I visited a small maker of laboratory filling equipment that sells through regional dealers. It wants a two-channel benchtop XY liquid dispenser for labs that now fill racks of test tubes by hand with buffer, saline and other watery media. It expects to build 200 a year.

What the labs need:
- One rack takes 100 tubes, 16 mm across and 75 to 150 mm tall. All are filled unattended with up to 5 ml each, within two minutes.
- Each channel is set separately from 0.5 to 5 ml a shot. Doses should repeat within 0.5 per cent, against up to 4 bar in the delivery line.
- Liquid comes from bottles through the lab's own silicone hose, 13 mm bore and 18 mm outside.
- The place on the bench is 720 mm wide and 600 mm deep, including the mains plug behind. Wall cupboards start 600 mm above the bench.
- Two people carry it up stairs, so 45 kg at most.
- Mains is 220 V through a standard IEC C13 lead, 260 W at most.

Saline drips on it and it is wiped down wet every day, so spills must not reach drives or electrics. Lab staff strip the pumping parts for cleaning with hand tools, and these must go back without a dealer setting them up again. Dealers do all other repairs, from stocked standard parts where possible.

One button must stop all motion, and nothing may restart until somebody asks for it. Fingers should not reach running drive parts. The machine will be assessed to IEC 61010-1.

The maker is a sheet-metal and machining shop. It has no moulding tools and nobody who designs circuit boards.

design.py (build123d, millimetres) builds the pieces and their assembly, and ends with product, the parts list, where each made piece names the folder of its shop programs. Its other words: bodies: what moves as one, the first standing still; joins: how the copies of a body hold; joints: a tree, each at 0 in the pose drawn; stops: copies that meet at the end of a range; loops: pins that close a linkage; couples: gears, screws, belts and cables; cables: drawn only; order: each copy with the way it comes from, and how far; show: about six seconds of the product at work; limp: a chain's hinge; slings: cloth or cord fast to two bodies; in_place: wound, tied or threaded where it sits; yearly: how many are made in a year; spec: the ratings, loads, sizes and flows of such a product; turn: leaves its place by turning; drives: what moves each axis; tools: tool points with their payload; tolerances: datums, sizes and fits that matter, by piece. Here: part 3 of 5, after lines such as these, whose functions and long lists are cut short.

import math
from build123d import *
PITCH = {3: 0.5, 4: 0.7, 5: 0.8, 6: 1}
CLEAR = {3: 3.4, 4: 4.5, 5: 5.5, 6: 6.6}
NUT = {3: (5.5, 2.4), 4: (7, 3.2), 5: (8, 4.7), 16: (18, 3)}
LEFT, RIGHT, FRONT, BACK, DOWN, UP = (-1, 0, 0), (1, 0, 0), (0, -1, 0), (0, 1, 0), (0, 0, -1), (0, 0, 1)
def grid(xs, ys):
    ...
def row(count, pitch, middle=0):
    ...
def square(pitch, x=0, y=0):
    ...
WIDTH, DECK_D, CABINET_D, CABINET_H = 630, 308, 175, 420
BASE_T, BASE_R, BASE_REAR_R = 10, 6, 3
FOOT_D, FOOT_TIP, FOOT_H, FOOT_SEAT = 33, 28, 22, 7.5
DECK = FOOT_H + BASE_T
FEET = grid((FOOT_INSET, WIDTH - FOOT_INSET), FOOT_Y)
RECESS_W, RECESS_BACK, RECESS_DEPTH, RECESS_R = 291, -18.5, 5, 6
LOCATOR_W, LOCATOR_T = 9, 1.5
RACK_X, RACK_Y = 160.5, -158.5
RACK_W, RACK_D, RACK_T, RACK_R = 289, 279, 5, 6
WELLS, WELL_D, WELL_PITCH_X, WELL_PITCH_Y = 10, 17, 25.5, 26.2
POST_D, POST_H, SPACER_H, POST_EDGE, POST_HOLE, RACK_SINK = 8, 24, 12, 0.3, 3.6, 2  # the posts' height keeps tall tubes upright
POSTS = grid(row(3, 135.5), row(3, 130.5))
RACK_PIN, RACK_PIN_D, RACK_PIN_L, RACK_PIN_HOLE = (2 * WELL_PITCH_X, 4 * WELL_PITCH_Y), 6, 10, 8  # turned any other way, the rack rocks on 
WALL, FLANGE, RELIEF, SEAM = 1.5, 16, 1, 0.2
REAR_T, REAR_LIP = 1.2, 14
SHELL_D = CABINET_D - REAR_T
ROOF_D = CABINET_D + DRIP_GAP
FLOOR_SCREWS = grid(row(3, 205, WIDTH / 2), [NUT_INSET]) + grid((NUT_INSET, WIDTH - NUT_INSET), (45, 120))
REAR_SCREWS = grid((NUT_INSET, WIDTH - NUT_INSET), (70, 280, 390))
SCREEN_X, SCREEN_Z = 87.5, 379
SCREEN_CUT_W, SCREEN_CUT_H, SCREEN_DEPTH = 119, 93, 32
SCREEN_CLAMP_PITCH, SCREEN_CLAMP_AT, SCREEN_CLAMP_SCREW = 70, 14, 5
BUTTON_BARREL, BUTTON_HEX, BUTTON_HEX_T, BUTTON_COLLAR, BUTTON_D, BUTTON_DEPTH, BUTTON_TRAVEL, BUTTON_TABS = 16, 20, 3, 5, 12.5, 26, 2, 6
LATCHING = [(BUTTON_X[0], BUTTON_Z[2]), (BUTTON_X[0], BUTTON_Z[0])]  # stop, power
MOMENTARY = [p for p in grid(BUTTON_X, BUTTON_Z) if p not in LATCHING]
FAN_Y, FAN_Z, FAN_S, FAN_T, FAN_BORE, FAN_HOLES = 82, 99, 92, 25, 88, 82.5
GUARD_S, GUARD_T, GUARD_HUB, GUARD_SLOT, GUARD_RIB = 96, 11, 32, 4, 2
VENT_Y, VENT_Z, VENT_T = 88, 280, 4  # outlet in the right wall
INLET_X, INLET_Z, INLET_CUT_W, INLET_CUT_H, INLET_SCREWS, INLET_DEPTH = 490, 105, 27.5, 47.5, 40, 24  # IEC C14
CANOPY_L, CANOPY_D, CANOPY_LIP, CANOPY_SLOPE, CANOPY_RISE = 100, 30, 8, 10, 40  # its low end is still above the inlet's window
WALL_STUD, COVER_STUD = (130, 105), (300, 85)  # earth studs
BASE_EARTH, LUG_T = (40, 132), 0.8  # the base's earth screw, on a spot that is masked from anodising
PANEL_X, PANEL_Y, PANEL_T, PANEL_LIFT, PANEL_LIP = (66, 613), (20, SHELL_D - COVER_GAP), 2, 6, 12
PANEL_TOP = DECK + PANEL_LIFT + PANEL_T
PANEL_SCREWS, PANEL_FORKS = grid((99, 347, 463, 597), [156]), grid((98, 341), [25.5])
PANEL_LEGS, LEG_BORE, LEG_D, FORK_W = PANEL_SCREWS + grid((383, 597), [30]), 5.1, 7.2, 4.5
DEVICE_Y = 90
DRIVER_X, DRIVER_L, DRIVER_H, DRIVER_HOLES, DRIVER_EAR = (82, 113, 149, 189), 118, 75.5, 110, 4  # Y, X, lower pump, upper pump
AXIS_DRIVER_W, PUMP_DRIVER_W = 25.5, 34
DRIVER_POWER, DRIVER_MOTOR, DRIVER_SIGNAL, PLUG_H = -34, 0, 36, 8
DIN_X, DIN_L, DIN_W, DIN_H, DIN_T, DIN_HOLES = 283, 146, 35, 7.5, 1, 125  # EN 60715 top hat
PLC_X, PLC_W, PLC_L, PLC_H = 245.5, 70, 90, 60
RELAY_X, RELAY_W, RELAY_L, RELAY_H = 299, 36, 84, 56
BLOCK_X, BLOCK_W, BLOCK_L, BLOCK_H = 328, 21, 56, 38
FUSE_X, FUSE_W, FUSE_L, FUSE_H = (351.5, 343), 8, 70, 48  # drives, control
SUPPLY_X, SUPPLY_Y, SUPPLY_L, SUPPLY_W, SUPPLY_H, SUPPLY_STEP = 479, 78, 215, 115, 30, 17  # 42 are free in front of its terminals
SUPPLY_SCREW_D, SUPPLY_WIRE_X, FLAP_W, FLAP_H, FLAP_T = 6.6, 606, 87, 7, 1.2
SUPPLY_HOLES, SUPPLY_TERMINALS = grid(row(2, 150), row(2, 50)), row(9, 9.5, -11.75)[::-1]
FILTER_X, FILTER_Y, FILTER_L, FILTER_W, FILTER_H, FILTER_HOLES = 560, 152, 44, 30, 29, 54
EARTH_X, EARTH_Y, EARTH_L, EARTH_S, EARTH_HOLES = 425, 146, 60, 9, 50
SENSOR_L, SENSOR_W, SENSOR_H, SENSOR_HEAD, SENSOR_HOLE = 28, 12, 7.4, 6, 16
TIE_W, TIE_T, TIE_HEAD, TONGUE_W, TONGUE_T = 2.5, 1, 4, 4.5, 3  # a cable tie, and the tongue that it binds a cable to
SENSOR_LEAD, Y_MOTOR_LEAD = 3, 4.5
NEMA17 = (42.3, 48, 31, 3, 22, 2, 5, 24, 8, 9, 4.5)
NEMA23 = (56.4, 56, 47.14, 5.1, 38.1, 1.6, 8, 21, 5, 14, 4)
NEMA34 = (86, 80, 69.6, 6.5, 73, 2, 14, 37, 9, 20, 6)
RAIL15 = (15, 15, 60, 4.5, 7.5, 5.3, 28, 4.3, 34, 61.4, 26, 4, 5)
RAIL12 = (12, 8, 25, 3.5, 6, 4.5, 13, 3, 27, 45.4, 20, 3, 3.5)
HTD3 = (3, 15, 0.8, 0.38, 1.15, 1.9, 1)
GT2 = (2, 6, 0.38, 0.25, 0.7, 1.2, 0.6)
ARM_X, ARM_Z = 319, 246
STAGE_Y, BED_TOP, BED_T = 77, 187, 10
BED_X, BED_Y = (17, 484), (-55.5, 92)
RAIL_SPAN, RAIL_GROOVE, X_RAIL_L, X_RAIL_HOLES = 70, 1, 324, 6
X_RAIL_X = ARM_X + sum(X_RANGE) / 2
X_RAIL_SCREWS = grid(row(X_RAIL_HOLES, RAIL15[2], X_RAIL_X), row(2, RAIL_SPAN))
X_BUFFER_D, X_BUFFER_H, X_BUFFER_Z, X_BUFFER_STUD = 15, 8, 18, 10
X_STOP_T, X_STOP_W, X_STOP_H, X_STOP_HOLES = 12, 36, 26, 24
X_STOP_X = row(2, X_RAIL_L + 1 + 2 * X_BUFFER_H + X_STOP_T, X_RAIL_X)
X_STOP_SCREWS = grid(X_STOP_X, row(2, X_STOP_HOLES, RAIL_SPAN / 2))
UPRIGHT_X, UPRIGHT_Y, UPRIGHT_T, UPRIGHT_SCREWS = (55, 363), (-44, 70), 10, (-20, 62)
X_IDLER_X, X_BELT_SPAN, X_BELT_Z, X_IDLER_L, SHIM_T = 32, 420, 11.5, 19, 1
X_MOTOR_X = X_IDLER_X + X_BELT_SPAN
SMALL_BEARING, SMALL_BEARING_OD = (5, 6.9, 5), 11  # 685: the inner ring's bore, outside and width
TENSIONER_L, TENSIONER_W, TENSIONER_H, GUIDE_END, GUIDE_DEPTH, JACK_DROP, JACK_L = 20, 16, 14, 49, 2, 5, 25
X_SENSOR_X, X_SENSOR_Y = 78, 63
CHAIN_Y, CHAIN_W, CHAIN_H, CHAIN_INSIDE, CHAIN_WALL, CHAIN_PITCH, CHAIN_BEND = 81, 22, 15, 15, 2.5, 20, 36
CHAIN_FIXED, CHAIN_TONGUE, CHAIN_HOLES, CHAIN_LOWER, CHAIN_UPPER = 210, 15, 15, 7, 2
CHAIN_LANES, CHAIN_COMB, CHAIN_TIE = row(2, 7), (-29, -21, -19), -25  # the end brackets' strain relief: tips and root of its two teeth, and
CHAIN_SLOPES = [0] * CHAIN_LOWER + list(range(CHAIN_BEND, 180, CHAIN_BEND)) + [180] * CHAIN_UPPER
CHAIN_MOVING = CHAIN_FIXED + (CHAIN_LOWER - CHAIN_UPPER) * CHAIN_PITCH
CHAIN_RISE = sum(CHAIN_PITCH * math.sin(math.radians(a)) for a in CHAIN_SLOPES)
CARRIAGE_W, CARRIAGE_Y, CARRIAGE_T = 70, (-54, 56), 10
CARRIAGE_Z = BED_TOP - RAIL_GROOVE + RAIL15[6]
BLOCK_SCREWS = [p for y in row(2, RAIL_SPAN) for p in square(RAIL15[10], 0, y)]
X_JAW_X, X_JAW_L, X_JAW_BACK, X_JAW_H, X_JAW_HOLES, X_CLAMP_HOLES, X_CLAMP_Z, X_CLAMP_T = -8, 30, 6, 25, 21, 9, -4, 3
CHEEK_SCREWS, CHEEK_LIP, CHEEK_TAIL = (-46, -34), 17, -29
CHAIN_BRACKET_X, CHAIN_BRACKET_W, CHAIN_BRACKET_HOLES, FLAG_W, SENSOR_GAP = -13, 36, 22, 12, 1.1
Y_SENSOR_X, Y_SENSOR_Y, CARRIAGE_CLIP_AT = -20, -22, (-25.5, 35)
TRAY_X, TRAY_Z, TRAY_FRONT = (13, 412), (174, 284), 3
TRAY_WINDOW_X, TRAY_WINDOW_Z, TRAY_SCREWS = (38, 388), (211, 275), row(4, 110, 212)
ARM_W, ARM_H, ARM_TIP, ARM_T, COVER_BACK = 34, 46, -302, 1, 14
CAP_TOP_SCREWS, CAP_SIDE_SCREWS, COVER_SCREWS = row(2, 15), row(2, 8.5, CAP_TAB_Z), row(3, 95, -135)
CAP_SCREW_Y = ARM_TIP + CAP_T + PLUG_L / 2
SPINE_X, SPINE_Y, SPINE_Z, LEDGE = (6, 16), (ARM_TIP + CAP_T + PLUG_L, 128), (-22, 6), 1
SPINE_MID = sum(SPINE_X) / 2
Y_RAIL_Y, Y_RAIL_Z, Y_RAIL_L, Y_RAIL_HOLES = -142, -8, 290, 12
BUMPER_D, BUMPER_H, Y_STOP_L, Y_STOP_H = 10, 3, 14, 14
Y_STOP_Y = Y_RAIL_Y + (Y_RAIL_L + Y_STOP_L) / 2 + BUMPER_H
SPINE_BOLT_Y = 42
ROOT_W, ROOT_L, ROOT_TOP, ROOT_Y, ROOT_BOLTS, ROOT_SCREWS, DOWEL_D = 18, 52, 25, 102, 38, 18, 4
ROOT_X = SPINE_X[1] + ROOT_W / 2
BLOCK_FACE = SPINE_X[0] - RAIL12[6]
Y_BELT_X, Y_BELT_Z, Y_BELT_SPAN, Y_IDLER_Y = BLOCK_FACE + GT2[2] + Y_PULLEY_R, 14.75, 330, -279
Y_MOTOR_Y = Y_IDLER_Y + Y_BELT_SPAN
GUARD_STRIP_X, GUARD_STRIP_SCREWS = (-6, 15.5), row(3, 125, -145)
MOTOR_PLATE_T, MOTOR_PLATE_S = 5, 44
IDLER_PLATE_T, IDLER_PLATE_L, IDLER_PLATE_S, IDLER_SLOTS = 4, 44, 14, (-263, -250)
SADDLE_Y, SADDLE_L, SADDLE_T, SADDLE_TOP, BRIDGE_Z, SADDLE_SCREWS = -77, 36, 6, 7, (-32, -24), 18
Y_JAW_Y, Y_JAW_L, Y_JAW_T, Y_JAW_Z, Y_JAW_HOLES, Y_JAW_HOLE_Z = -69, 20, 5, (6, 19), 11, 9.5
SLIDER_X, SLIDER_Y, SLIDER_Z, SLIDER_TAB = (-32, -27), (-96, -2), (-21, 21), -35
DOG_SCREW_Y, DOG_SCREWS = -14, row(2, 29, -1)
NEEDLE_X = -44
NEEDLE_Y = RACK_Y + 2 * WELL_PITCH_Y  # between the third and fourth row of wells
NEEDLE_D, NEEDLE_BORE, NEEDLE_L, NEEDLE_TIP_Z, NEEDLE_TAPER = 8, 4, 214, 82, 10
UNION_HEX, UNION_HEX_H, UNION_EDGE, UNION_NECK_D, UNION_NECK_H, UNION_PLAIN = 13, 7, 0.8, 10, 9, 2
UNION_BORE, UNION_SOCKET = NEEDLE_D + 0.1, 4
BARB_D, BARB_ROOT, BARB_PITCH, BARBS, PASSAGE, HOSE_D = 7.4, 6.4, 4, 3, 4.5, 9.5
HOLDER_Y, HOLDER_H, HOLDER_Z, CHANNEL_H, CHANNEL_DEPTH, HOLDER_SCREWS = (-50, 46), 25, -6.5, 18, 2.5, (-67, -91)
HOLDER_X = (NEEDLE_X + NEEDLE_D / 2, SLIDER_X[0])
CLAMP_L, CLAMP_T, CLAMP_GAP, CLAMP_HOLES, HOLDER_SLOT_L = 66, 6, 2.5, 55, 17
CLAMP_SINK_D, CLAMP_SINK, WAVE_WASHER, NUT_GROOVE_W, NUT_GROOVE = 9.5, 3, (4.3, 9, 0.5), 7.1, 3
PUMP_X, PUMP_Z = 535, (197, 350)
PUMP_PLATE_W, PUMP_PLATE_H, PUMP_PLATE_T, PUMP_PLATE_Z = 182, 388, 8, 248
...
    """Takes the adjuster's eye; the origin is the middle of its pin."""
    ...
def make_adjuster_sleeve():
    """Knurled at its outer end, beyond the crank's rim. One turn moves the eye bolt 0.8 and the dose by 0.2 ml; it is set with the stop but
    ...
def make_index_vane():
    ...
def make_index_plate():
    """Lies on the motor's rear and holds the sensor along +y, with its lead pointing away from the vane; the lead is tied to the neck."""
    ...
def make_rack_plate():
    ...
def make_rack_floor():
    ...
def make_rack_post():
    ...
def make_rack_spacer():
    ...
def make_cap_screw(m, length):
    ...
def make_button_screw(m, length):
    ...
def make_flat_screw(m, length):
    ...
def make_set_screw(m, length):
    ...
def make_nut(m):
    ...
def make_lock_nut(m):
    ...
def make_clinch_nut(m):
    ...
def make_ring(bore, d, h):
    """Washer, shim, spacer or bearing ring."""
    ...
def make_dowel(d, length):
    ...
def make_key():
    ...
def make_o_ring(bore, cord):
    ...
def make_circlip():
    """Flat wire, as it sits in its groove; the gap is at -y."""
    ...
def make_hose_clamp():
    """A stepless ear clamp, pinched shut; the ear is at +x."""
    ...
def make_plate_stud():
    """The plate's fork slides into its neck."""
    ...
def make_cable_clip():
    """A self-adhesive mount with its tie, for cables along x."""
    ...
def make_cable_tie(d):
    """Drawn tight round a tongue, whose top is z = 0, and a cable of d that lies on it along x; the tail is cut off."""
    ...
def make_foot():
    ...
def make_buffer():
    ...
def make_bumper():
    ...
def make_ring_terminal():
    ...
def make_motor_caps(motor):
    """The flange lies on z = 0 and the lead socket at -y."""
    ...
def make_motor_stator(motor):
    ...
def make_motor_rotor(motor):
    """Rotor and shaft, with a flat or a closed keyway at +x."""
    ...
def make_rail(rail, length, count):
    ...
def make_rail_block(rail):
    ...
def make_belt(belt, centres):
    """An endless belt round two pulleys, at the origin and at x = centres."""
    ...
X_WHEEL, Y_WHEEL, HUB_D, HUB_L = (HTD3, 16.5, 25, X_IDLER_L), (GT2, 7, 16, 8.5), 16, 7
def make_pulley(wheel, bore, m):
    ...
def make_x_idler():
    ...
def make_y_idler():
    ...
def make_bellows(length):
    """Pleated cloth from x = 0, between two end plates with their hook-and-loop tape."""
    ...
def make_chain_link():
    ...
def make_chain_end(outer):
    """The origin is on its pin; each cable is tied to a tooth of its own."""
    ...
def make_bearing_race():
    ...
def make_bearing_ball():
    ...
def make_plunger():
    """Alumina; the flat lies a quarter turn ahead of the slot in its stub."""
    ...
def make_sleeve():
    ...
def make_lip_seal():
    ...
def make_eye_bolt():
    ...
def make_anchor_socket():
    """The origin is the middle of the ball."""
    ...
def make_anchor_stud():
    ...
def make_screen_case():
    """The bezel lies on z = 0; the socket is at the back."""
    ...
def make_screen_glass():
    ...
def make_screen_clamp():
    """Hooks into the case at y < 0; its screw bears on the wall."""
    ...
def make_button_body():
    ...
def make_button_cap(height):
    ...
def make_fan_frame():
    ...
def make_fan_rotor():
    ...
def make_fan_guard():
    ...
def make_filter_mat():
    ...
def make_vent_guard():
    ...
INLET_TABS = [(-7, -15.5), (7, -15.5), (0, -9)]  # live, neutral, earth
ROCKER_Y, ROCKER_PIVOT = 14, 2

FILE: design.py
def make_mains_inlet():
    with BuildPart() as inlet:
        with BuildSketch():
            RectangleRounded(31, 51.5, 2)
            SlotCenterToCenter(INLET_SCREWS, 10)
        extrude(amount=3)
        with BuildSketch():
            RectangleRounded(INLET_CUT_W - 0.4, INLET_CUT_H - 0.4, 2.3)
        extrude(amount=-INLET_DEPTH)
        block(span(24), span(16, -13.5), (-13.5, 3), Mode.SUBTRACT)
        block(span(19), span(13, ROCKER_Y), (-3, 3), Mode.SUBTRACT)
        with Locations(on((0, ROCKER_Y, 0), BACK)):
            Cylinder(ROCKER_PIVOT / 2 + 0.03, 16.2, mode=Mode.SUBTRACT)
        block(span(23), span(7), (2.5, 3), Mode.SUBTRACT)  # fuse drawer
        for x, y in INLET_TABS:
            block(span(2, x), span(4, y), (-INLET_DEPTH - 8, 1.5))
        countersunk([(x, 0, 3) for x in row(2, INLET_SCREWS)], UP, 3)
    return inlet.part


def make_mains_rocker():
    with BuildPart() as rocker:
        with BuildSketch(Plane.XZ.offset(-ROCKER_Y)):
            Polygon((-9, -3), (9, -3), (9, 3), (0, 3), (-9, 4.5), align=None)
        extrude(amount=6.3, both=True)
        with Locations(on((0, ROCKER_Y, 0), BACK)):
            Cylinder(ROCKER_PIVOT / 2, 16)
    return rocker.part


SUPPLY_TERMINAL_X, SUPPLY_TERMINAL_Z = (SUPPLY_L - SUPPLY_STEP) / 2, 19


def make_supply():
    """Terminals at +x, from +y on: three plus, three minus, earth, neutral, live."""
    step = SUPPLY_L / 2 - SUPPLY_STEP
    with BuildPart() as supply:
        block((-SUPPLY_L / 2, step), span(SUPPLY_W), (0, SUPPLY_H))
        block((step, SUPPLY_L / 2), span(SUPPLY_W), (0, SUPPLY_TERMINAL_Z - 2))
        with Locations(*[(SUPPLY_TERMINAL_X, y, SUPPLY_TERMINAL_Z - 1) for y in SUPPLY_TERMINALS]):
            Cylinder(SUPPLY_SCREW_D / 2, 2)
        for x in row(9, 9, 35):
            block(span(4, x), span(SUPPLY_W - 25), (SUPPLY_H - 1, SUPPLY_H), Mode.SUBTRACT)
        holes([(-65, 0, SUPPLY_H)], UP, 60, 1)
        holes(at_z(0, SUPPLY_HOLES), DOWN, 4, 4)
    return supply.part


def make_terminal_cover():
    """The supply's clear flap, shut over its terminals; the wires pass level under it."""
    end, ys, top = SUPPLY_L / 2, span(FLAP_W, SUPPLY_TERMINALS[4]), SUPPLY_H - 0.5
    with BuildPart() as flap:
        block((end - SUPPLY_STEP + 0.3, end), ys, (top - FLAP_T, top))
        block((end - FLAP_T, end), ys, (top - FLAP_H, top))
    return flap.part


FILTER_TABS = grid(row(2, FILTER_L - 10), row(2, 14))


def make_mains_filter():
    with BuildPart() as can:
        block(span(FILTER_L), span(FILTER_W), (0, FILTER_H))
        fillet(can.edges().filter_by(Axis.Z), 4)
        block(span(FILTER_HOLES + 10), span(14), (0, 1))
        for x, y in FILTER_TABS:
            block(span(1, x), span(5, y), (FILTER_H, FILTER_H + 7))
        holes([(x, 0, 1) for x in row(2, FILTER_HOLES)], UP, CLEAR[4])
    return can.part


EARTH_WAYS = row(5, 8)


def make_earth_bar():
    with BuildPart() as bar:
        block(span(EARTH_L), span(EARTH_S), (0, 3))
        block(span(EARTH_L - 19), span(EARTH_S), (0, EARTH_S))
        holes([(x, 0, EARTH_S) for x in EARTH_WAYS], UP, 3.2, 1)
        holes([(x, 0, 3) for x in row(2, EARTH_HOLES)], UP, CLEAR[4])
    return bar.part


def make_driver(width):
    with BuildPart() as driver:
        block(span(width), span(DRIVER_L), (0, DRIVER_EAR))
        block(span(width), span(DRIVER_HOLES - 10), (0, DRIVER_H))
        for z in row(7, 8, DRIVER_H / 2):  # fins
            block((width / 4, width / 2), span(DRIVER_L), span(5, z), Mode.SUBTRACT)
        for y, length in ((DRIVER_POWER, 12), (DRIVER_MOTOR, 22), (DRIVER_SIGNAL, 24)):
            block(span(10), span(length, y), (DRIVER_H, DRIVER_H + PLUG_H))
        holes([(0, y, DRIVER_EAR) for y in row(2, DRIVER_HOLES)], UP, CLEAR[4])
    return driver.part


def make_din_rail():
    with BuildPart() as rail:
        block(span(DIN_L), span(DIN_W - 8), (0, DIN_H))
        block(span(DIN_L), span(DIN_W), (DIN_H - DIN_T, DIN_H))
        block(span(DIN_L), span(DIN_W - 8 - 2 * DIN_T), (DIN_T, DIN_H), Mode.SUBTRACT)
        holes([(x, 0, DIN_T) for x in row(2, DIN_HOLES)], UP, CLEAR[4])
    return rail.part


def make_din_module(width, length, height, rows):
    """A case that clips on the top-hat rail, with a terminal strip at each y of rows."""
    with BuildPart() as module:
        block(span(width), span(length), (DIN_H - 4, DIN_H + height))
        block(span(width), span(DIN_W), (DIN_H - DIN_T, DIN_H), Mode.SUBTRACT)
        block(span(width), span(DIN_W - 1.2), (0, DIN_H), Mode.SUBTRACT)
        for y in rows:
            block(span(width - 2), span(9, y), (DIN_H + height, DIN_H + height + PLUG_H))
    return module.part


PLC_ROWS, RELAY_ROWS, BLOCK_ROWS, FUSE_ROWS = (-18, 16, DRIVER_SIGNAL), (DRIVER_POWER, -8, 28), (-18, 18), (28, -28)


def make_sensor():
    """The sensing face is on top at the origin, and the lead leaves at +x."""
    with BuildPart() as sensor:
        block((-SENSOR_HEAD, SENSOR_L - SENSOR_HEAD), span(SENSOR_W), (0, SENSOR_H))
        holes([(0, 0, SENSOR_H)], UP, 9, 0.2)
        counterbored([(SENSOR_HOLE, 0, SENSOR_H)], UP, 3, 3.4)
    return sensor.part


# Where the groups stand
BASE = Pos(0, 0, DECK)
PANEL = Pos(0, 0, PANEL_TOP)
SUPPLY = PANEL * Pos(SUPPLY_X, SUPPLY_Y)  # its terminals lie at the right wall, far from the slot
COVER = Pos(0, CABINET_D, DECK)
CANOPY = COVER * Pos(INLET_X, 0, INLET_Z - DECK + CANOPY_RISE) * Rot(Y=CANOPY_SLOPE)
RACK = Pos(RACK_X, RACK_Y, DECK - RECESS_DEPTH)
RACK_LEVELS = [RACK * Pos(Z=z) for z in (0, RACK_T + SPACER_H, 2 * RACK_T + SPACER_H + POST_H)]
SCREEN = on((SCREEN_X, 0, SCREEN_Z), FRONT, RIGHT)
SCREEN_CLAMPS = [SCREEN * Rot(Z=turn) * Pos(x, SCREEN_CUT_H / 2 - 0.3) for turn in (0, 180) for x in row(2, SCREEN_CLAMP_PITCH)]
BUTTONS = [on((x, 0, z), FRONT, RIGHT) for x, z in LATCHING + MOMENTARY]
GUARD = on((0, FAN_Y, FAN_Z), LEFT, BACK)
FAN = GUARD * Pos(Z=-WALL - FAN_T)
VENT = on((WIDTH, VENT_Y, VENT_Z), RIGHT, BACK)
INLET = on((INLET_X, PANEL_Y[1], INLET_Z), BACK, LEFT)

STUDS = [on((WIDTH, *WALL_STUD), LEFT, FRONT), on((COVER_STUD[0], CABINET_D, COVER_STUD[1]), FRONT, LEFT)]
LUGS = [stud * Pos(Z=t) for stud, t in zip(STUDS, (WALL, REAR_T))] + [BASE * on((*BASE_EARTH, 0), UP, BACK)]

STAGE = Pos(0, STAGE_Y, BED_TOP)
X_MOTOR = STAGE * Pos(X_MOTOR_X, 0, -BED_T)
X_PULLEY = STAGE * Pos(X_MOTOR_X, 0, X_BELT_Z)
X_IDLER = STAGE * Pos(X_IDLER_X, 0, X_BELT_Z)
X_BEARINGS = [X_IDLER * Pos(Z=z) for z in (-X_IDLER_L / 2, X_IDLER_L / 2 - SMALL_BEARING[2])]
TENSIONER = STAGE * Pos(X_IDLER_X, 0, GUIDE_DEPTH - BED_T)
X_RAILS = [STAGE * Pos(X_RAIL_X, y, -RAIL_GROOVE) for y in row(2, RAIL_SPAN)]
X_BLOCKS = [STAGE * Pos(ARM_X, y, -RAIL_GROOVE) for y in row(2, RAIL_SPAN)]
X_STOPS = [STAGE * Pos(x, RAIL_SPAN / 2) for x in X_STOP_X]
CHAIN = STAGE * Pos(CHAIN_FIXED, CHAIN_Y, CHAIN_H / 2)
CHAIN_END = CHAIN * Pos(CHAIN_MOVING - CHAIN_FIXED, 0, CHAIN_RISE)
CHAIN_TIES = [[end * Pos(CHAIN_TIE, y, -Y_MOTOR_LEAD / 2) for end in (CHAIN, CHAIN_END)] for y in CHAIN_LANES]  # motor, sensor
LINKS = [CHAIN * Pos(sum((Vector(CHAIN_PITCH, 0).rotate(Axis.Y, -a) for a in CHAIN_SLOPES[:k]), Vector())) * Rot(Y=-slope) for k, slope in enumerate(CHAIN_SLOPES)]
CARRIAGE = Pos(ARM_X, STAGE_Y, CARRIAGE_Z)
X_JAW = CARRIAGE * Pos(X=X_JAW_X)
CHEEK_X = (ARM_X - CARRIAGE_W / 2, ARM_X + CARRIAGE_W / 2 + WALL)
BELLOWS_X = ((TRAY_X[0] + WALL, CHEEK_X[0] - WALL), (CHEEK_X[1], TRAY_X[1] - WALL))

ARM = Pos(ARM_X, 0, ARM_Z)
Y_MOTOR = ARM * on((Y_BELT_X, Y_MOTOR_Y, ROOT_TOP + MOTOR_PLATE_T), DOWN, RIGHT)
Y_PULLEY = ARM * on((Y_BELT_X, Y_MOTOR_Y, Y_BELT_Z), DOWN, RIGHT)
Y_IDLER = ARM * on((Y_BELT_X, Y_IDLER_Y, Y_BELT_Z), UP, BACK)
IDLER_PLATE = ARM * Pos(Y_BELT_X, Y_IDLER_Y, SPINE_Z[1])
Y_IDLER_SLEEVE = Y_WHEEL[3] + 0.5
Y_STOP = ARM * Pos(0, Y_STOP_Y, Y_STOP_Z)
Y_BUMPERS = [ARM * on((SPINE_X[0] - RAIL12[1], y, Y_RAIL_Z), way) for y, way in ((SPINE_Y[0], FRONT), (Y_STOP_Y - Y_STOP_L / 2, BACK))]
SADDLE = ARM * Pos(Y=SADDLE_Y)
HOLDER = ARM * Pos(0, NEEDLE_Y, HOLDER_Z)
NEEDLES = [Pos(ARM_X + NEEDLE_X, y, NEEDLE_TIP_Z) for y in row(2, WELL_PITCH_Y, NEEDLE_Y)][::-1]  # rear, front
UNIONS = [needle * Pos(Z=NEEDLE_L - UNION_SOCKET) for needle in NEEDLES]

PUMP_PLATE = on((PUMP_X, WALL, PUMP_PLATE_Z), FRONT, RIGHT)
PUMPS = [on((PUMP_X, 0, z), FRONT, RIGHT) for z in PUMP_Z]  # lower, upper
PUMP_MOTORS = [pump * Pos(Z=MOTOR_FACE) * Rot(Z=90) for pump in PUMPS]
INDEX_PLATES = [pump * on((0, 0, MOTOR_FACE - NEMA34[1]), DOWN, RIGHT) for pump in PUMPS]
INDEX_TIES = [plate * on((0, INDEX_TIE, TONGUE_T), UP, BACK) for plate in INDEX_PLATES]
VANES = [plate * Pos(Z=TONGUE_T + SENSOR_H + SENSOR_GAP) for plate in INDEX_PLATES]
HEAD = Pos(PIVOT_X, 0, PIVOT_Z) * Rot(Y=-TILT) * Pos(X=-PIVOT_X)
HEADS = [pump * HEAD for pump in PUMPS]
PLUNGERS = [head * Pos(Z=(PIVOT_X - CRANK_R) * math.sin(math.radians(TILT))) for head in HEADS]
RACES = [pump * on((CRANK_R, 0, PIVOT_Z), RIGHT, UP) for pump in PUMPS]
BALLS = [race * Rot(Y=TILT) for race in RACES]
OUTLETS = [head * on((-PORT_FLAT, 0, PORT_Z), LEFT, UP) for head in HEADS]
INLETS = [head * on((PORT_FLAT, 0, PORT_Z), RIGHT, UP) for head in HEADS]
PIVOTS = [head * on((PIVOT_X, way[1] * SWING_H / 2, 0), way) for head in HEADS for way in (FRONT, BACK)]
LOCKS = [head * on((LOCK_X, way[1] * BRACKET_H / 2, LOCK_Z), way) for head in HEADS for way in (FRONT, BACK)]
CLEVISES = [head * Pos(CLEVIS_X, 0, SWING_FACE) for head in HEADS]
ROD = (HEAD * Pos(CLEVIS_X, 0, SWING_FACE)).position - Vector(ANCHOR_X, 0, ANCHOR_Z)
ANCHORS = [pump * Pos(ANCHOR_X, 0, ANCHOR_Z) for pump in PUMPS]
RODS = [anchor * Rot(Y=math.degrees(math.atan2(ROD.X, ROD.Z))) for anchor in ANCHORS]
SENSORS = [STAGE * Pos(X_SENSOR_X, X_SENSOR_Y), CARRIAGE * on((Y_SENSOR_X, Y_SENSOR_Y, CARRIAGE_T), UP, BACK), *[plate * on((0, INDEX_R, TONGUE_T), UP, BACK) for plate in INDEX_PLATES]]
CLAMP_WASHERS = [HOLDER * on((NEEDLE_X - CLAMP_GAP - CLAMP_T + CLAMP_SINK, y, 0), LEFT) for y in row(2, CLAMP_HOLES)]
HOSE_CLAMPS = [fitting * Pos(Z=z + BARBS * BARB_PITCH / 2) for fittings, z in ((OUTLETS, OUTLET_TOP + OUTLET_PLAIN), (UNIONS, UNION_TOP + UNION_PLAIN)) for fitting in fittings]
HOSE_CLAMPS = [clamp * Rot(Z=turn) for clamp, turn in zip(HOSE_CLAMPS, (180, 180, 0, 0))]

# The cables' lanes along the roof, the side walls and the bed's underside
ROOF, UNDER_BED = DECK + CABINET_H - WALL, BED_TOP - BED_T
LOOM_Y, LOOM_WALL_Y, LOOM_RISE_X, LOOM_PITCH, SCREEN_LEAD_Y, PUMP_LEAD_Y, INDEX_LEAD_Y, WINDOW_Z = 48, 120, 72, 1.6, 80, (152, 160), 126, 155
CABINET_CLIPS = ([on((x, LOOM_Y, ROOF), DOWN, RIGHT) for x in (60, 150)] + [on((WALL, y, z), RIGHT, UP) for y, zs in ((LOOM_WALL_Y, (190, 300, 410)), (SCREEN_LEAD_Y, (190, 300))) for z in zs]
                 + [on((WIDTH - WALL, PUMP_LEAD_Y[1], z), LEFT, UP) for z in (210, 310)])
BED_CLIPS = [on((x, y, UNDER_BED), DOWN, RIGHT) for y, xs in ((LOOM_WALL_Y, (120, 198)), (PUMP_LEAD_Y[0], (300, 440)), (PUMP_LEAD_Y[1], (330, 470)), (INDEX_LEAD_Y, (425, 465))) for x in xs]
CARRIAGE_CLIP = CARRIAGE * on((*CARRIAGE_CLIP_AT, CARRIAGE_T), UP, BACK)


def at(frames, points, way=UP):
    """Places at the points of one frame or of several, with z along way."""
    return [frame * on(p, way) for frame in (frames if isinstance(frames, list) else [frames]) for p in points]


def lifted(frames, z):
    return [frame * Pos(Z=z) for frame in frames]


def copies(piece, places):
    return [place * piece for place in places]


def pulley_screw(pulley, wheel, shaft, length):
    return at(pulley, [(shaft / 2 - 0.5 + length, 0, -(wheel[3] + HUB_L) / 2)], RIGHT)


# Screws: standard, thread, length, places
# Medium threadlocker goes on the screws of X stage, arm and pump drives, and afresh on a drive pin each time that it has been out; head screws, lock screws and needle clamp screws stay dry.
CAP, BUTTON, FLAT, SET = "ISO4762", "ISO7380", "ISO10642", "ISO4026"
HEAD_SHAPES = {CAP: make_cap_screw, BUTTON: make_button_screw, FLAT: make_flat_screw, SET: make_set_screw}
SCREWS = {
    "Foot screw": (CAP, 4, 12, at(BASE, at_z(-BASE_T - FOOT_SEAT, FEET), DOWN)),
    "Rack floor screw": (BUTTON, 3, 25, at(RACK, at_z(RACK_SINK, POSTS), DOWN)),
    "Rack top screw": (BUTTON, 3, 10, at(RACK_LEVELS[2], at_z(RACK_T, POSTS))),
    "Cabinet screw": (CAP, 4, 16, at(BASE, at_z(-BASE_T, FLOOR_SCREWS), DOWN)),
    "Rear cover screw": (BUTTON, 4, 6, at(COVER, at_y(0, REAR_SCREWS), BACK)),
    "Inlet screw": (FLAT, 3, 10, at(INLET, [(x, 0, 3) for x in row(2, INLET_SCREWS)])),
    "Screen clamp screw": (CAP, 4, 20, at(SCREEN_CLAMPS, [(0, SCREEN_CLAMP_SCREW, -WALL - 20)], DOWN)),
    "Fan screw": (BUTTON, 4, 40, at(GUARD, at_z(GUARD_T - 2.5, square(FAN_HOLES)))),
    "Vent screw": (FLAT, 4, 10, at(VENT, at_z(VENT_T, square(FAN_HOLES)))),
    "Electrical plate screw": (CAP, 4, 16, at(PANEL, at_z(0, PANEL_SCREWS))),
    "Supply screw": (CAP, 4, 5, at(PANEL, at_z(-PANEL_T, SUPPLY_SCREWS), DOWN)),
    "Driver screw": (CAP, 4, 8, at(PANEL, at_z(DRIVER_EAR, DRIVER_SCREWS))),
    "DIN rail screw": (BUTTON, 4, 6, at(PANEL, at_z(DIN_T, DIN_SCREWS))),
    "Filter screw": (BUTTON, 4, 6, at(PANEL, at_z(1, FILTER_SCREWS))),
    "Earth bar screw": (CAP, 4, 8, at(PANEL, at_z(3, EARTH_SCREWS))),
    "Earth screw": (BUTTON, 4, 8, lifted(LUGS[2:], LUG_T)),
    "Sensor screw": (CAP, 3, 10, at(SENSORS, [(SENSOR_HOLE, 0, SENSOR_H - 3.4)])),
    "Upright screw": (CAP, 5, 20, at(BASE * Pos(Y=STAGE_Y), at_z(-BASE_T, grid(UPRIGHT_X, UPRIGHT_SCREWS)), DOWN)),
    "Bed screw": (CAP, 5, 16, at(STAGE, at_z(-5.5, grid(UPRIGHT_X, UPRIGHT_SCREWS)))),
    "X motor screw": (CAP, 4, 12, at(X_MOTOR, at_z(-NEMA23[8], square(NEMA23[2])), DOWN)),
    "X pulley screw": (SET, 4, 4, pulley_screw(X_PULLEY, X_WHEEL, NEMA23[6], 4)),
    "X idler axle": (CAP, 5, 40, at(X_IDLER, [(0, 0, X_IDLER_L / 2 + SHIM_T)])),
    "Jack screw": (CAP, 4, JACK_L, at(STAGE, [(X_IDLER_X + TENSIONER_L / 2 + JACK_L, 0, -BED_T - JACK_DROP)], RIGHT)),
    "X rail screw": (CAP, 4, 16, at(STAGE, at_z(RAIL15[1] - RAIL15[5] - RAIL_GROOVE, X_RAIL_SCREWS))),
    "X stop screw": (CAP, 5, 35, at(STAGE, at_z(X_STOP_H, X_STOP_SCREWS))),
    "X block screw": (CAP, 4, 10, at(CARRIAGE, at_z(CARRIAGE_T - 4.5, BLOCK_SCREWS))),
    "X jaw screw": (CAP, 4, 12, at(CARRIAGE, at_z(CARRIAGE_T - 4.5, X_JAW_SCREWS))),
    "X clamp screw": (BUTTON, 3, 12, at(X_JAW, [(x, X_BELT_BACK - X_CLAMP_T, X_CLAMP_Z) for x in row(2, X_CLAMP_HOLES)], FRONT)),
    "Tray screw": (BUTTON, 4, 8, at(STAGE, [(x, BED_Y[0] - WALL, -BED_T / 2) for x in TRAY_SCREWS], FRONT)),
    "Cheek screw": (BUTTON, 3, 8, [p for way, sheets in ((LEFT, 2), (RIGHT, 1)) for p in at(CARRIAGE, [(way[0] * (CARRIAGE_W / 2 + sheets * WALL), y, CARRIAGE_T / 2) for y in CHEEK_SCREWS], way)]),
    "Chain bracket screw": (BUTTON, 4, 8, at(CARRIAGE, [(x, CARRIAGE_Y[1] + WALL, CARRIAGE_T / 2) for x in row(2, CHAIN_BRACKET_HOLES, CHAIN_BRACKET_X)], BACK)),
    "Chain screw": (BUTTON, 3, 6, at(STAGE, at_z(CHAIN_WALL, CHAIN_FIXED_SCREWS)) + at(CARRIAGE, at_z(CHAIN_SHELF + CHAIN_WALL, CHAIN_MOVING_SCREWS))),
    "Root bolt": (CAP, 5, 60, at(ARM, at_z(ROOT_TOP + MOTOR_PLATE_T, ROOT_HOLES))),
    "Spine screw": (CAP, 5, 20, at(ARM, at_x(SPINE_X[0], SPINE_SCREWS), LEFT)),
    "Spine bolt": (CAP, 5, 35, at(ARM, [(SPINE_MID, SPINE_BOLT_Y, SPINE_Z[1])])),
    "Y motor screw": (CAP, 3, 8, at(Y_MOTOR, at_z(MOTOR_PLATE_T, square(NEMA17[2])))),
    "Y pulley screw": (SET, 3, 5, pulley_screw(Y_PULLEY, Y_WHEEL, NEMA17[6], 5)),
    "Y idler axle": (BUTTON, 3, 12, at(IDLER_PLATE, [(0, 0, IDLER_PLATE_T + Y_IDLER_SLEEVE)])),
    "Idler plate screw": (BUTTON, 3, 10, at(ARM, [(SPINE_MID, y, SPINE_Z[1] + IDLER_PLATE_T) for y in IDLER_SLOTS])),
    "Y rail screw": (CAP, 3, 10, at(ARM, at_x(SPINE_X[0] - RAIL12[1] + RAIL12[5], Y_RAIL_SCREWS), LEFT)),
    "Y stop screw": (CAP, 4, 16, at(Y_STOP, [(BLOCK_FACE + 4.5, 0, 0)], LEFT)),
    "Arm cover screw": (BUTTON, 4, 8, at(ARM, [(ARM_W / 2, y, 0) for y in COVER_SCREWS], RIGHT)),
    "Belt guard screw": (BUTTON, 3, 6, at(ARM, [(SPINE_MID, y, SPINE_Z[0] - ARM_T) for y in GUARD_STRIP_SCREWS], DOWN)),
    "End cap screw": (BUTTON, 3, 6, at(ARM, [(x, CAP_SCREW_Y, ARM_H / 2) for x in CAP_TOP_SCREWS]) + at(ARM, [(-ARM_W / 2, CAP_SCREW_Y, z) for z in CAP_SIDE_SCREWS], LEFT)),
    "Saddle screw": (CAP, 3, 6, at(SADDLE, at_x(BLOCK_FACE - SADDLE_T + 3, SADDLE_HOLES), LEFT)),
    "Y jaw screw": (CAP, 3, 10, at(SADDLE, at_x(BLOCK_FACE - SADDLE_T + 3, Y_JAW_SCREWS), LEFT)),
    "Slider screw": (FLAT, 4, 16, at(SADDLE, at_x(SLIDER_X[0], BRIDGE_SCREWS), LEFT)),
    "Dog screw": (FLAT, 3, 12, at(ARM, [(SLIDER_X[0], DOG_SCREW_Y, z) for z in DOG_SCREWS], LEFT)),
    "Holder screw": (FLAT, 4, 10, at(ARM, [(HOLDER_X[0] + CHANNEL_DEPTH, y, HOLDER_Z) for y in HOLDER_SCREWS], LEFT)),
    "Needle clamp screw": (BUTTON, 4, 25, lifted(CLAMP_WASHERS, WAVE_WASHER[2])),
    "Small plate screw": (BUTTON, 3, 8, at(PUMP_PLATE, at_z(WALL, SMALL_SCREWS))),
    "Large plate screw": (BUTTON, 4, 8, at(PUMP_PLATE, at_z(WALL, LARGE_SCREWS))),
    "Bracket screw": (BUTTON, 4, 12, at(PUMPS, at_z(BRACKET_T, BRACKET_SCREWS))),
    "Pump motor screw": (CAP, 6, 16, at(PUMP_MOTORS, at_z(-NEMA34[8], square(NEMA34[2])), DOWN)),
    "Flange screw": (BUTTON, 4, 12, at(PUMPS, at_z(0, square(RING_HOLES)), DOWN)),
    "Crank set screw": (SET, 4, 6, at(PUMPS, [(-NEMA34[6] / 2 - 6, 0, CRANK_SCREW_Z)], LEFT)),
    "Index plate screw": (BUTTON, 3, 8, at(INDEX_PLATES, [(x, 0, TONGUE_T) for x in row(2, ENCODER_HOLES)])),
    "Vane set screw": (SET, 4, 6, at(VANES, [(NEMA34[6] / 2 + 6, 0, VANE_H / 2)], RIGHT)),
    "Lock screw": (BUTTON, 4, 10, lifted(LOCKS, LOCK_WASHER[2])),
    "Head screw": (CAP, 3, 8, at(HEADS, at_z(SWING_FACE + HEAD_FLANGE_T, square(HEAD_HOLES)))),
    "Clevis screw": (FLAT, 3, 8, at(HEADS, at_z(SWING_FACE + CLEVIS_T, CLEVIS_SCREWS))),
}


def screws(name):
    standard, m, length, places = SCREWS[name]
    return copies(HEAD_SHAPES[standard](m, length), places)


if __name__ == "__main__":
    assembly = Compound(children=[
        BASE * make_base_plate(),  # Base plate-1
        *copies(make_foot(), at(BASE, at_z(-BASE_T, FEET))),  # Foot
        *screws("Foot screw"),  # Foot screw
        RACK * Pos(Y=-(RACK_D + LOCATOR_W + 1) / 2) * make_tray_locator(),  # Tray locator-1
        RACK * Pos(*RACK_PIN, RECESS_DEPTH - BASE_T) * make_dowel(RACK_PIN_D, RACK_PIN_L),  # Rack pin-1
        RACK_LEVELS[0] * make_rack_floor(),  # Rack floor-1
        *copies(make_rack_plate(), RACK_LEVELS[1:]),  # Rack plate
        *copies(make_rack_spacer(), at(RACK_LEVELS[0], at_z(RACK_T, POSTS))),  # Rack spacer
        *copies(make_rack_post(), at(RACK_LEVELS[1], at_z(RACK_T, POSTS))),  # Rack post
        *screws("Rack floor screw"),  # Rack floor screw
        *screws("Rack top screw"),  # Rack top screw

        BASE * make_cabinet(),  # Cabinet-1
        BASE * Pos(0, ROOF_D, CABINET_H) * make_drip_strip(),  # Drip strip-1
        *copies(make_clinch_nut(4), at(BASE, at_z(WALL, FLOOR_SCREWS))),  # Floor nut
        *copies(make_clinch_nut(4), at(BASE, at_y(SHELL_D - WALL, REAR_SCREWS), FRONT)),  # Rear nut
        *screws("Cabinet screw"),  # Cabinet screw
        COVER * make_rear_cover(),  # Rear cover-1
        CANOPY * make_inlet_canopy(),  # Inlet canopy-1
        *screws("Rear cover screw"),  # Rear cover screw
        *copies(make_dowel(4, 12), STUDS),  # Earth stud
        *copies(make_ring_terminal(), LUGS),  # Earth lug
        *copies(make_lock_nut(4), lifted(LUGS[:2], LUG_T)),  # Earth nut
        *screws("Earth screw"),  # Earth screw
        INLET * make_mains_inlet(),  # Mains inlet-1
        INLET * make_mains_rocker(),  # Mains rocker-1
        *screws("Inlet screw"),  # Inlet screw
        *copies(make_nut(3), at(INLET, [(x, 0, -PANEL_T) for x in row(2, INLET_SCREWS)], DOWN)),  # Inlet nut
        SCREEN * make_screen_case(),  # Touch screen-1
        SCREEN * make_screen_glass(),  # Screen glass-1
        *copies(make_screen_clamp(), SCREEN_CLAMPS),  # Screen clamp
        *screws("Screen clamp screw"),  # Screen clamp screw
        *copies(make_button_body(), BUTTONS[:2]),  # Latching switch
        *copies(make_button_cap(BUTTON_COLLAR + 0.5), BUTTONS[:2]),  # Latching button
        *copies(make_nut(16), at(BUTTONS[:2], [(0, 0, -WALL)], DOWN)),  # Latching switch nut
        *copies(make_button_body(), BUTTONS[2:]),  # Momentary switch
        *copies(make_button_cap(BUTTON_COLLAR + 3), BUTTONS[2:]),  # Momentary button
        *copies(make_nut(16), at(BUTTONS[2:], [(0, 0, -WALL)], DOWN)),  # Momentary switch nut
        FAN * make_fan_frame(),  # Fan frame-1
        FAN * make_fan_rotor(),  # Fan rotor-1
        GUARD * make_fan_guard(),  # Fan guard-1
        GUARD * make_filter_mat(),  # Filter mat-1
        *screws("Fan screw"),  # Fan screw
        *copies(make_nut(4), at(FAN, at_z(0, square(FAN_HOLES)), DOWN)),  # Fan nut
        VENT * make_vent_guard(),  # Vent guard-1
        *screws("Vent screw"),  # Vent screw
        *copies(make_nut(4), at(VENT, at_z(-WALL, square(FAN_HOLES)), DOWN)),  # Vent nut

        PANEL * make_electrical_plate(),  # Electrical plate-1
        *copies(make_clinch_nut(4), at(PANEL, at_z(-PANEL_T, PANEL_NUTS), DOWN)),  # Electrical plate nut
        *copies(make_ring(LEG_BORE, LEG_D, PANEL_LIFT + PANEL_T), at(BASE, at_z(0, PANEL_LEGS))),  # Electrical plate spacer
        *copies(make_plate_stud(), at(BASE, at_z(0, PANEL_FORKS))),  # Electrical plate stud
        *screws("Electrical plate screw"),  # Electrical plate screw
        SUPPLY * make_supply(),  # Power supply-1
        SUPPLY * make_terminal_cover(),  # Terminal cover-1
        *screws("Supply screw"),  # Supply screw
        PANEL * Pos(FILTER_X, FILTER_Y) * make_mains_filter(),  # Mains filter-1
        *screws("Filter screw"),  # Filter screw
        PANEL * Pos(EARTH_X, EARTH_Y) * make_earth_bar(),  # Earth bar-1
        *screws("Earth bar screw"),  # Earth bar screw
        *copies(make_driver(AXIS_DRIVER_W), [PANEL * Pos(x, DEVICE_Y) for x in DRIVER_X[:2]]),  # Axis driver
        *copies(make_driver(PUMP_DRIVER_W), [PANEL * Pos(x, DEVICE_Y) for x in DRIVER_X[2:]]),  # Stepper driver
        *screws("Driver screw"),  # Driver screw
        PANEL * Pos(DIN_X, DEVICE_Y) * make_din_rail(),  # DIN rail-1
        *screws("DIN rail screw"),  # DIN rail screw
        PANEL * Pos(PLC_X, DEVICE_Y) * make_din_module(PLC_W, PLC_L, PLC_H, PLC_ROWS),  # PLC-1
        PANEL * Pos(RELAY_X, DEVICE_Y) * make_din_module(RELAY_W, RELAY_L, RELAY_H, RELAY_ROWS),  # Drive relay-1
        PANEL * Pos(BLOCK_X, DEVICE_Y) * make_din_module(BLOCK_W, BLOCK_L, BLOCK_H, BLOCK_ROWS),  # Terminal block-1
        PANEL * Pos(FUSE_X[0], DEVICE_Y) * make_din_module(FUSE_W, FUSE_L, FUSE_H, FUSE_ROWS),  # Drive fuse-1
        PANEL * Pos(FUSE_X[1], DEVICE_Y) * make_din_module(FUSE_W, FUSE_L, FUSE_H, FUSE_ROWS),  # Control fuse-1
        *copies(make_cable_clip(), CABINET_CLIPS + BED_CLIPS + [CARRIAGE_CLIP]),  # Cable clip
        *copies(make_cable_tie(Y_MOTOR_LEAD), CHAIN_TIES[0]),  # Motor cable tie
        *copies(make_cable_tie(SENSOR_LEAD), CHAIN_TIES[1] + INDEX_TIES),  # Sensor cable tie
        *copies(make_sensor(), SENSORS),  # Inductive sensor
        *screws("Sensor screw"),  # Sensor screw

        *copies(make_upright(), [BASE * Pos(x, STAGE_Y) for x in UPRIGHT_X]),  # Upright
        *screws("Upright screw"),  # Upright screw
        STAGE * make_x_bed(),  # X bed-1
        *screws("Bed screw"),  # Bed screw
        X_MOTOR * Rot(Z=-90) * make_motor_caps(NEMA23),  # X motor caps-1
        X_MOTOR * make_motor_stator(NEMA23),  # X motor stator-1

        X_MOTOR * make_motor_rotor(NEMA23),  # X motor rotor-1
        *screws("X motor screw"),  # X motor screw
        X_PULLEY * make_pulley(X_WHEEL, NEMA23[6], 4),  # X pulley-1
        *screws("X pulley screw"),  # X pulley screw
        X_IDLER * make_x_idler(),  # X idler-1
        *copies(make_ring(*SMALL_BEARING), X_BEARINGS),  # Idler bearing inner ring
        *copies(make_ring(SMALL_BEARING[1], SMALL_BEARING_OD, SMALL_BEARING[2]), X_BEARINGS),  # Idler bearing outer ring
        X_BEARINGS[0] * Pos(Z=SMALL_BEARING[2]) * make_ring(5.1, 6.8, X_IDLER_L - 2 * SMALL_BEARING[2]),  # Idler spacer-1
        *copies(make_ring(5.1, 6.8, SHIM_T), at(X_IDLER, [(0, 0, -X_IDLER_L / 2 - SHIM_T), (0, 0, X_IDLER_L / 2)])),  # Idler shim
        STAGE * Pos(X=X_IDLER_X) * make_ring(5.3, 10, 1),  # Idler washer-1
        *screws("X idler axle"),  # X idler axle
        TENSIONER * make_tensioner(),  # Tensioner-1
        *screws("Jack screw"),  # Jack screw
        X_IDLER * make_belt(HTD3, X_BELT_SPAN),  # X belt-1
        *copies(make_rail(RAIL15, X_RAIL_L, X_RAIL_HOLES), X_RAILS),  # X rail
        *copies(make_rail_block(RAIL15), X_BLOCKS),  # X block
        *screws("X rail screw"),  # X rail screw
        *copies(make_x_stop(), X_STOPS),  # X stop
        *screws("X stop screw"),  # X stop screw
        *copies(make_buffer(), [stop * on((way[0] * X_STOP_T / 2, 0, X_BUFFER_Z), way) for stop, way in zip(X_STOPS, (RIGHT, LEFT))]),  # X buffer
        CARRIAGE * make_x_carriage(),  # X carriage-1
        *screws("X block screw"),  # X block screw
        X_JAW * make_x_belt_jaw(),  # X belt jaw-1
        *screws("X jaw screw"),  # X jaw screw
        X_JAW * make_x_belt_clamp(),  # X belt clamp-1
        *screws("X clamp screw"),  # X clamp screw
        make_bellows_tray(),  # Bellows tray-1
        *screws("Tray screw"),  # Tray screw
        *copies(make_bellows_cheek(), [Pos(x, 0, CARRIAGE_Z) for x in CHEEK_X]),  # Bellows cheek
        ARM * make_slider_guard(),  # Slider guard-1
        *screws("Cheek screw"),  # Cheek screw
        Pos(X=BELLOWS_X[0][0]) * make_bellows(BELLOWS_X[0][1] - BELLOWS_X[0][0]),  # Left bellows-1
        Pos(X=BELLOWS_X[1][0]) * make_bellows(BELLOWS_X[1][1] - BELLOWS_X[1][0]),  # Right bellows-1
        CARRIAGE * make_chain_bracket(),  # Chain bracket-1
        *copies(make_clinch_nut(3), at(CARRIAGE, at_z(CHAIN_SHELF - WALL, CHAIN_MOVING_SCREWS), DOWN)),  # Chain nut
        *screws("Chain bracket screw"),  # Chain bracket screw
        CHAIN * make_chain_end(True),  # Drag chain fixed end-1
        *copies(make_chain_link(), LINKS),  # Drag chain link
        CHAIN_END * make_chain_end(False),  # Drag chain moving end-1
        *screws("Chain screw"),  # Chain screw

        ARM * make_arm_root(),  # Arm root-1
        ARM * Pos(ROOT_X, ROOT_Y, SPINE_Z[0] - 6) * make_dowel(DOWEL_D, 12),  # Root dowel-1
        *screws("Root bolt"),  # Root bolt
        ARM * make_arm_spine(),  # Arm spine-1
        ARM * on((SPINE_X[0] + 1, ROOT_Y, Y_RAIL_Z + 2), RIGHT) * make_dowel(DOWEL_D, 16),  # Spine dowel-1
        *screws("Spine screw"),  # Spine screw
        *screws("Spine bolt"),  # Spine bolt
        ARM * Pos(Z=ROOT_TOP) * make_y_motor_plate(),  # Y motor plate-1
        Y_MOTOR * make_motor_caps(NEMA17),  # Y motor caps-1
        Y_MOTOR * make_motor_stator(NEMA17),  # Y motor stator-1
        Y_MOTOR * make_motor_rotor(NEMA17),  # Y motor rotor-1
        *screws("Y motor screw"),  # Y motor screw
        Y_PULLEY * make_pulley(Y_WHEEL, NEMA17[6], 3),  # Y pulley-1
        *screws("Y pulley screw"),  # Y pulley screw
        IDLER_PLATE * make_idler_plate(),  # Idler plate-1
        *screws("Idler plate screw"),  # Idler plate screw
        Y_IDLER * make_y_idler(),  # Y idler-1
        IDLER_PLATE * Pos(Z=IDLER_PLATE_T) * make_ring(3.05, 5, Y_IDLER_SLEEVE),  # Y idler sleeve-1
        *screws("Y idler axle"),  # Y idler axle
        Y_IDLER * make_belt(GT2, Y_BELT_SPAN),  # Y belt-1
        ARM * on((SPINE_X[0], Y_RAIL_Y, Y_RAIL_Z), LEFT, BACK) * make_rail(RAIL12, Y_RAIL_L, Y_RAIL_HOLES),  # Y rail-1
        SADDLE * on((SPINE_X[0], 0, Y_RAIL_Z), LEFT, BACK) * make_rail_block(RAIL12),  # Y block-1
        *screws("Y rail screw"),  # Y rail screw
        Y_STOP * make_y_stop(),  # Y stop-1
        *screws("Y stop screw"),  # Y stop screw
        ARM * make_arm_cover(),  # Arm cover-1
        *screws("Arm cover screw"),  # Arm cover screw
        ARM * make_belt_guard(),  # Belt guard-1
        *screws("Belt guard screw"),  # Belt guard screw
        ARM * Pos(Y=ARM_TIP) * make_end_cap(),  # End cap-1
        *copies(make_bumper(), Y_BUMPERS),  # Y bumper
        *screws("End cap screw"),  # End cap screw

        SADDLE * make_saddle(),  # Saddle-1
        *screws("Saddle screw"),  # Saddle screw
        ARM * Pos(Y=Y_JAW_Y) * make_y_belt_jaw(),  # Y belt jaw-1
        *screws("Y jaw screw"),  # Y jaw screw
        ARM * make_slider(),  # Slider-1
        *screws("Slider screw"),  # Slider screw
        ARM * Pos(X=SLIDER_X[1]) * make_home_dog(),  # Home dog-1
        *screws("Dog screw"),  # Dog screw
        HOLDER * make_needle_holder(),  # Needle holder-1
        *screws("Holder screw"),  # Holder screw
        HOLDER * Pos(X=NEEDLE_X) * make_needle_clamp(),  # Needle clamp-1
        *screws("Needle clamp screw"),  # Needle clamp screw
        *copies(make_ring(*WAVE_WASHER), CLAMP_WASHERS),  # Needle clamp washer
        HOLDER * on((HOLDER_X[1] - NUT_GROOVE, -CLAMP_HOLES / 2, 0), RIGHT, BACK) * make_nut(4),  # Needle clamp nut-1
        *copies(make_needle(), NEEDLES),  # Needle
        *copies(make_needle_union(), UNIONS),  # Needle union
        *copies(make_hose_clamp(), HOSE_CLAMPS),  # Hose clamp

        PUMP_PLATE * make_pump_plate(),  # Pump plate-1
        PUMP_PLATE * make_pump_panel(),  # Pump panel-1
        *screws("Small plate screw"),  # Small plate screw
        *screws("Large plate screw"),  # Large plate screw
        *copies(make_fixed_bracket(), PUMPS),  # Fixed bracket
        *screws("Bracket screw"),  # Bracket screw
        *copies(make_motor_caps(NEMA34), PUMP_MOTORS),  # Pump motor caps
        *copies(make_motor_stator(NEMA34), PUMP_MOTORS),  # Pump motor stator
        *copies(make_motor_rotor(NEMA34), lifted(PUMPS, MOTOR_FACE)),  # Pump motor rotor
        *screws("Pump motor screw"),  # Pump motor screw
        *copies(make_index_plate(), INDEX_PLATES),  # Index plate
        *screws("Index plate screw"),  # Index plate screw
        *copies(make_index_vane(), VANES),  # Index vane
        *screws("Vane set screw"),  # Vane set screw
        *copies(make_bearing_flange(), PUMPS),  # Bearing flange
        *screws("Flange screw"),  # Flange screw
        *copies(make_circlip(), lifted(PUMPS, CIRCLIP_GROOVE[0])),  # Bearing circlip
        *copies(make_ring(BEARING_RACE, BEARING_OD, BEARING_W), lifted(PUMPS, BEARING_Z)),  # Crank bearing outer ring
        *copies(make_ring(BEARING_ID, BEARING_RACE, BEARING_W), lifted(PUMPS, BEARING_Z)),  # Crank bearing inner ring
        *copies(make_ring(REAR_BEARING_RACE, REAR_BEARING_OD, BEARING_W), lifted(PUMPS, REAR_BEARING_Z)),  # Rear bearing outer ring
        *copies(make_ring(REAR_BEARING_ID, REAR_BEARING_RACE, BEARING_W), lifted(PUMPS, REAR_BEARING_Z)),  # Rear bearing inner ring
        *copies(make_crank_cup(), PUMPS),  # Crank cup
        *copies(make_key(), [pump * Pos(KEY_FLOOR, 0, KEY_Z) for pump in PUMPS]),  # Crank key
        *screws("Crank set screw"),  # Crank set screw
        *copies(make_bearing_race(), RACES),  # Spherical bearing race
        *copies(make_bearing_ball(), BALLS),  # Spherical bearing ball
        *copies(make_ring(PIN_D, BALL_BORE, BUSH_L), lifted(BALLS, -BUSH_L / 2)),  # Pin bush
        *copies(make_swing_bracket(), HEADS),  # Swing bracket
        *copies(make_pivot_screw(), PIVOTS),  # Pivot screw
        *copies(make_lock_nut(5), at(PIVOTS, [(0, 0, -BRACKET_T)], DOWN)),  # Pivot nut
        *copies(make_ring(*LOCK_WASHER), LOCKS),  # Lock washer
        *screws("Lock screw"),  # Lock screw
        *copies(make_clinch_nut(4), [head * on((LOCK_X, way[1] * (BRACKET_T - SWING_H / 2), LOCK_Z), way) for head in HEADS for way in (BACK, FRONT)]),  # Lock nut
        *copies(make_plunger(), PLUNGERS),  # Ceramic plunger
        *copies(make_plunger_end(), PLUNGERS),  # Plunger end
        *copies(make_dowel(CROSS_PIN_D, CROSS_PIN_L), at(PLUNGERS, [(-CROSS_PIN_L / 2, 0, CROSS_PIN_Z)], RIGHT)),  # Cross pin
        *copies(make_drive_pin(), at(PLUNGERS, [(END_FLAT, 0, 0)], RIGHT)),  # Drive pin
        *copies(make_pump_housing(), HEADS),  # Pump housing
        *screws("Head screw"),  # Head screw
        *copies(make_sleeve(), HEADS),  # Ceramic sleeve
        *copies(make_dowel(SLEEVE_PIN_D, SLEEVE_PIN_L), at(HEADS, [(SLEEVE_SLOT_R + 0.2, 0, SLEEVE_PIN_Z)], RIGHT)),  # Sleeve pin
        *copies(make_o_ring(SLEEVE_RING, FACE_CORD), lifted(HEADS, SLEEVE_Z[0] - FACE_GAP / 2)),  # Sleeve O-ring
        *copies(make_lip_seal(), lifted(HEADS, SEAL_Z)),  # Lip seal
        *copies(make_seal_gland(), HEADS),  # Seal gland
        *copies(make_o_ring(CAP_NOSE_D, CAP_CORD), lifted(HEADS, SLEEVE_Z[1] + CAP_GROOVE / 2)),  # Cap O-ring
        *copies(make_pump_cap(), HEADS),  # Pump cap
        *copies(make_o_ring(PORT_D, FACE_CORD), lifted(OUTLETS + INLETS, -PORT_STUD_L - FACE_GAP / 2)),  # Port O-ring
        *copies(make_outlet_fitting(), OUTLETS),  # Outlet fitting
        *copies(make_inlet_fitting(), INLETS),  # Inlet fitting
        *copies(make_clevis(), CLEVISES),  # Clevis
        *screws("Clevis screw"),  # Clevis screw
        *copies(make_dowel(5, 16), at(CLEVISES, [(0, -8, 0)], BACK)),  # Clevis pin
        *copies(make_eye_bolt(), lifted(RODS, ROD.length)),  # Eye bolt
        *copies(make_adjuster_sleeve(), lifted(RODS, ANCHOR_NECK)),  # Adjuster sleeve
        *copies(make_anchor_stud(), RODS),  # Anchor stud
        *copies(make_anchor_socket(), ANCHORS),  # Anchor socket
    ])


def made(name, material, finish, **more):
    return {name: {"folder": name.lower().replace(" ", "_").replace("-", "_"), "material": material, "finish": finish, **more}}


def bought(name, material, finish, grams, **more):
    return {"bought": name, "material": material, "finish": finish, "grams": grams, **more}


def thread(male, d, start, end, pitch=None):
    return {"male": male, "d": d, "pitch": pitch or PITCH[d], "from": start, "to": end}


def sockets(m, points, z, depth):
    return [thread(False, m, (x, y, z), (x, y, z - depth)) for x, y in points]


def motor(name, title, grams, threads):
    return {f"{name} motor caps": bought(title, "die-cast aluminium", "aluminium", 0.2 * grams, threads=threads),
            f"{name} motor stator": bought(title, "laminated steel", "black paint", 0.55 * grams),
            f"{name} motor rotor": bought(title, "steel", "ground steel", 0.25 * grams)}


def guide(name, title, rail, rail_grams, block_grams):
    return {f"{name} rail": bought(title, "bearing steel", "ground steel", rail_grams),
            f"{name} block": bought(title, "bearing steel", "ground steel", block_grams, threads=sockets(rail[11], square(rail[10]), rail[6], rail[12]))}


def push_button(name, title):
    return {f"{name} switch": bought(title, "stainless steel 304", "stainless steel", 16, threads=[thread(True, BUTTON_BARREL, (0, 0, 0), (0, 0, -15), 1)]),
            f"{name} button": bought(title, "stainless steel 304", "stainless steel", 3),
            f"{name} switch nut": bought(title, "nickel brass", "nickel", 2.4, threads=[thread(False, BUTTON_BARREL, (0, 0, 0), (0, 0, NUT[16][1]), 1)])}


def pulley_thread(m, wheel, shaft):
    z = -(wheel[3] + HUB_L) / 2
    return [thread(False, m, (shaft / 2, 0, z), (HUB_D / 2, 0, z))]


def names(*pieces, n=1, start=1):
    """The first n copies of each piece, from start on; all copies of a screw."""
    return [f"{piece}-{i}" for piece in pieces for i in range(start, start + (len(SCREWS[piece][3]) if piece in SCREWS and n == 1 == start else n))]


def of_pump(i, *pieces, n=1):
    return [f"{piece}-{k + 1}" for piece in pieces for k in range(i * n, (i + 1) * n)]


def point(frame, p=(0, 0, 0)):
    return tuple((frame * Pos(*p)).position)


def heading(frame, way=UP):
    return tuple(Vector(point(frame, way)) - frame.position)


def put(pieces, way=None, travel=None):
    pieces = pieces if isinstance(pieces, list) else [pieces]
    return {"put": pieces, "from": way, "travel": travel} if way else {"put": pieces}


def moved(pieces, *path):
    return {"put": pieces if isinstance(pieces, list) else [pieces], "path": path}


def tied(piece):
    return {"put": [piece], "in_place": "tied"}


def group(name, *steps):
    return {"group": name, "steps": steps}


def fasten(name, way, picks=None):
    """Drives screws of one kind in from way."""
    _, m, length, places = SCREWS[name]
    return put([f"{name}-{k}" for k in picks or range(1, len(places) + 1)], way, length + 2 * m)


def route(body, d, *corners):
    """A cable's points from corner to corner, with bends of a little over three diameters' radius."""
    corners = [Vector(*c) for c in corners]
    ways = [(b - a).normalized() for a, b in zip(corners, corners[1:])]
    points = [(corners[0], ways[0])]
    for corner, before, after in zip(corners[1:], ways, ways[1:]):
        reach = 3.2 * d * math.tan(math.radians(before.get_angle(after) / 2))
        points += [(corner - before * reach, before), (corner + after * reach, after)]
    return [[body, tuple(p), tuple(way)] for p, way in points + [(corners[-1], ways[-1])]]


def wire(d, colour, *corners):
    return {"d": d, "finish": f"{colour} plastic", "through": route("frame", d, *corners)}


def bridge(d, colour, start, z, end, *via):
    """A cable from one upright terminal to another, by way of corners at the height z."""
    return wire(d, colour, start, *at_z(z, [start[:2], *via, end[:2]]), end)


def in_chain(d, colour, lane, before, after):
    """A cable that passes the drag chain from the frame to the X carriage, tied to a tooth of each end bracket."""
    start, end = (point(bracket, (CHAIN_COMB[1], lane, (d - Y_MOTOR_LEAD) / 2)) for bracket in (CHAIN, CHAIN_END))
    links = [[f"link {k + 1}", point(link, (CHAIN_PITCH / 2, lane, 0)), heading(link, RIGHT)] for k, link in enumerate(LINKS)]
    fixed, moving = route("frame", d, *before, (before[-1][0], *start[1:]), start), route("x carriage", d, end, (after[0][0], *end[1:]), *after)
    return {"d": d, "finish": f"{colour} plastic", "through": fixed + links + moving}
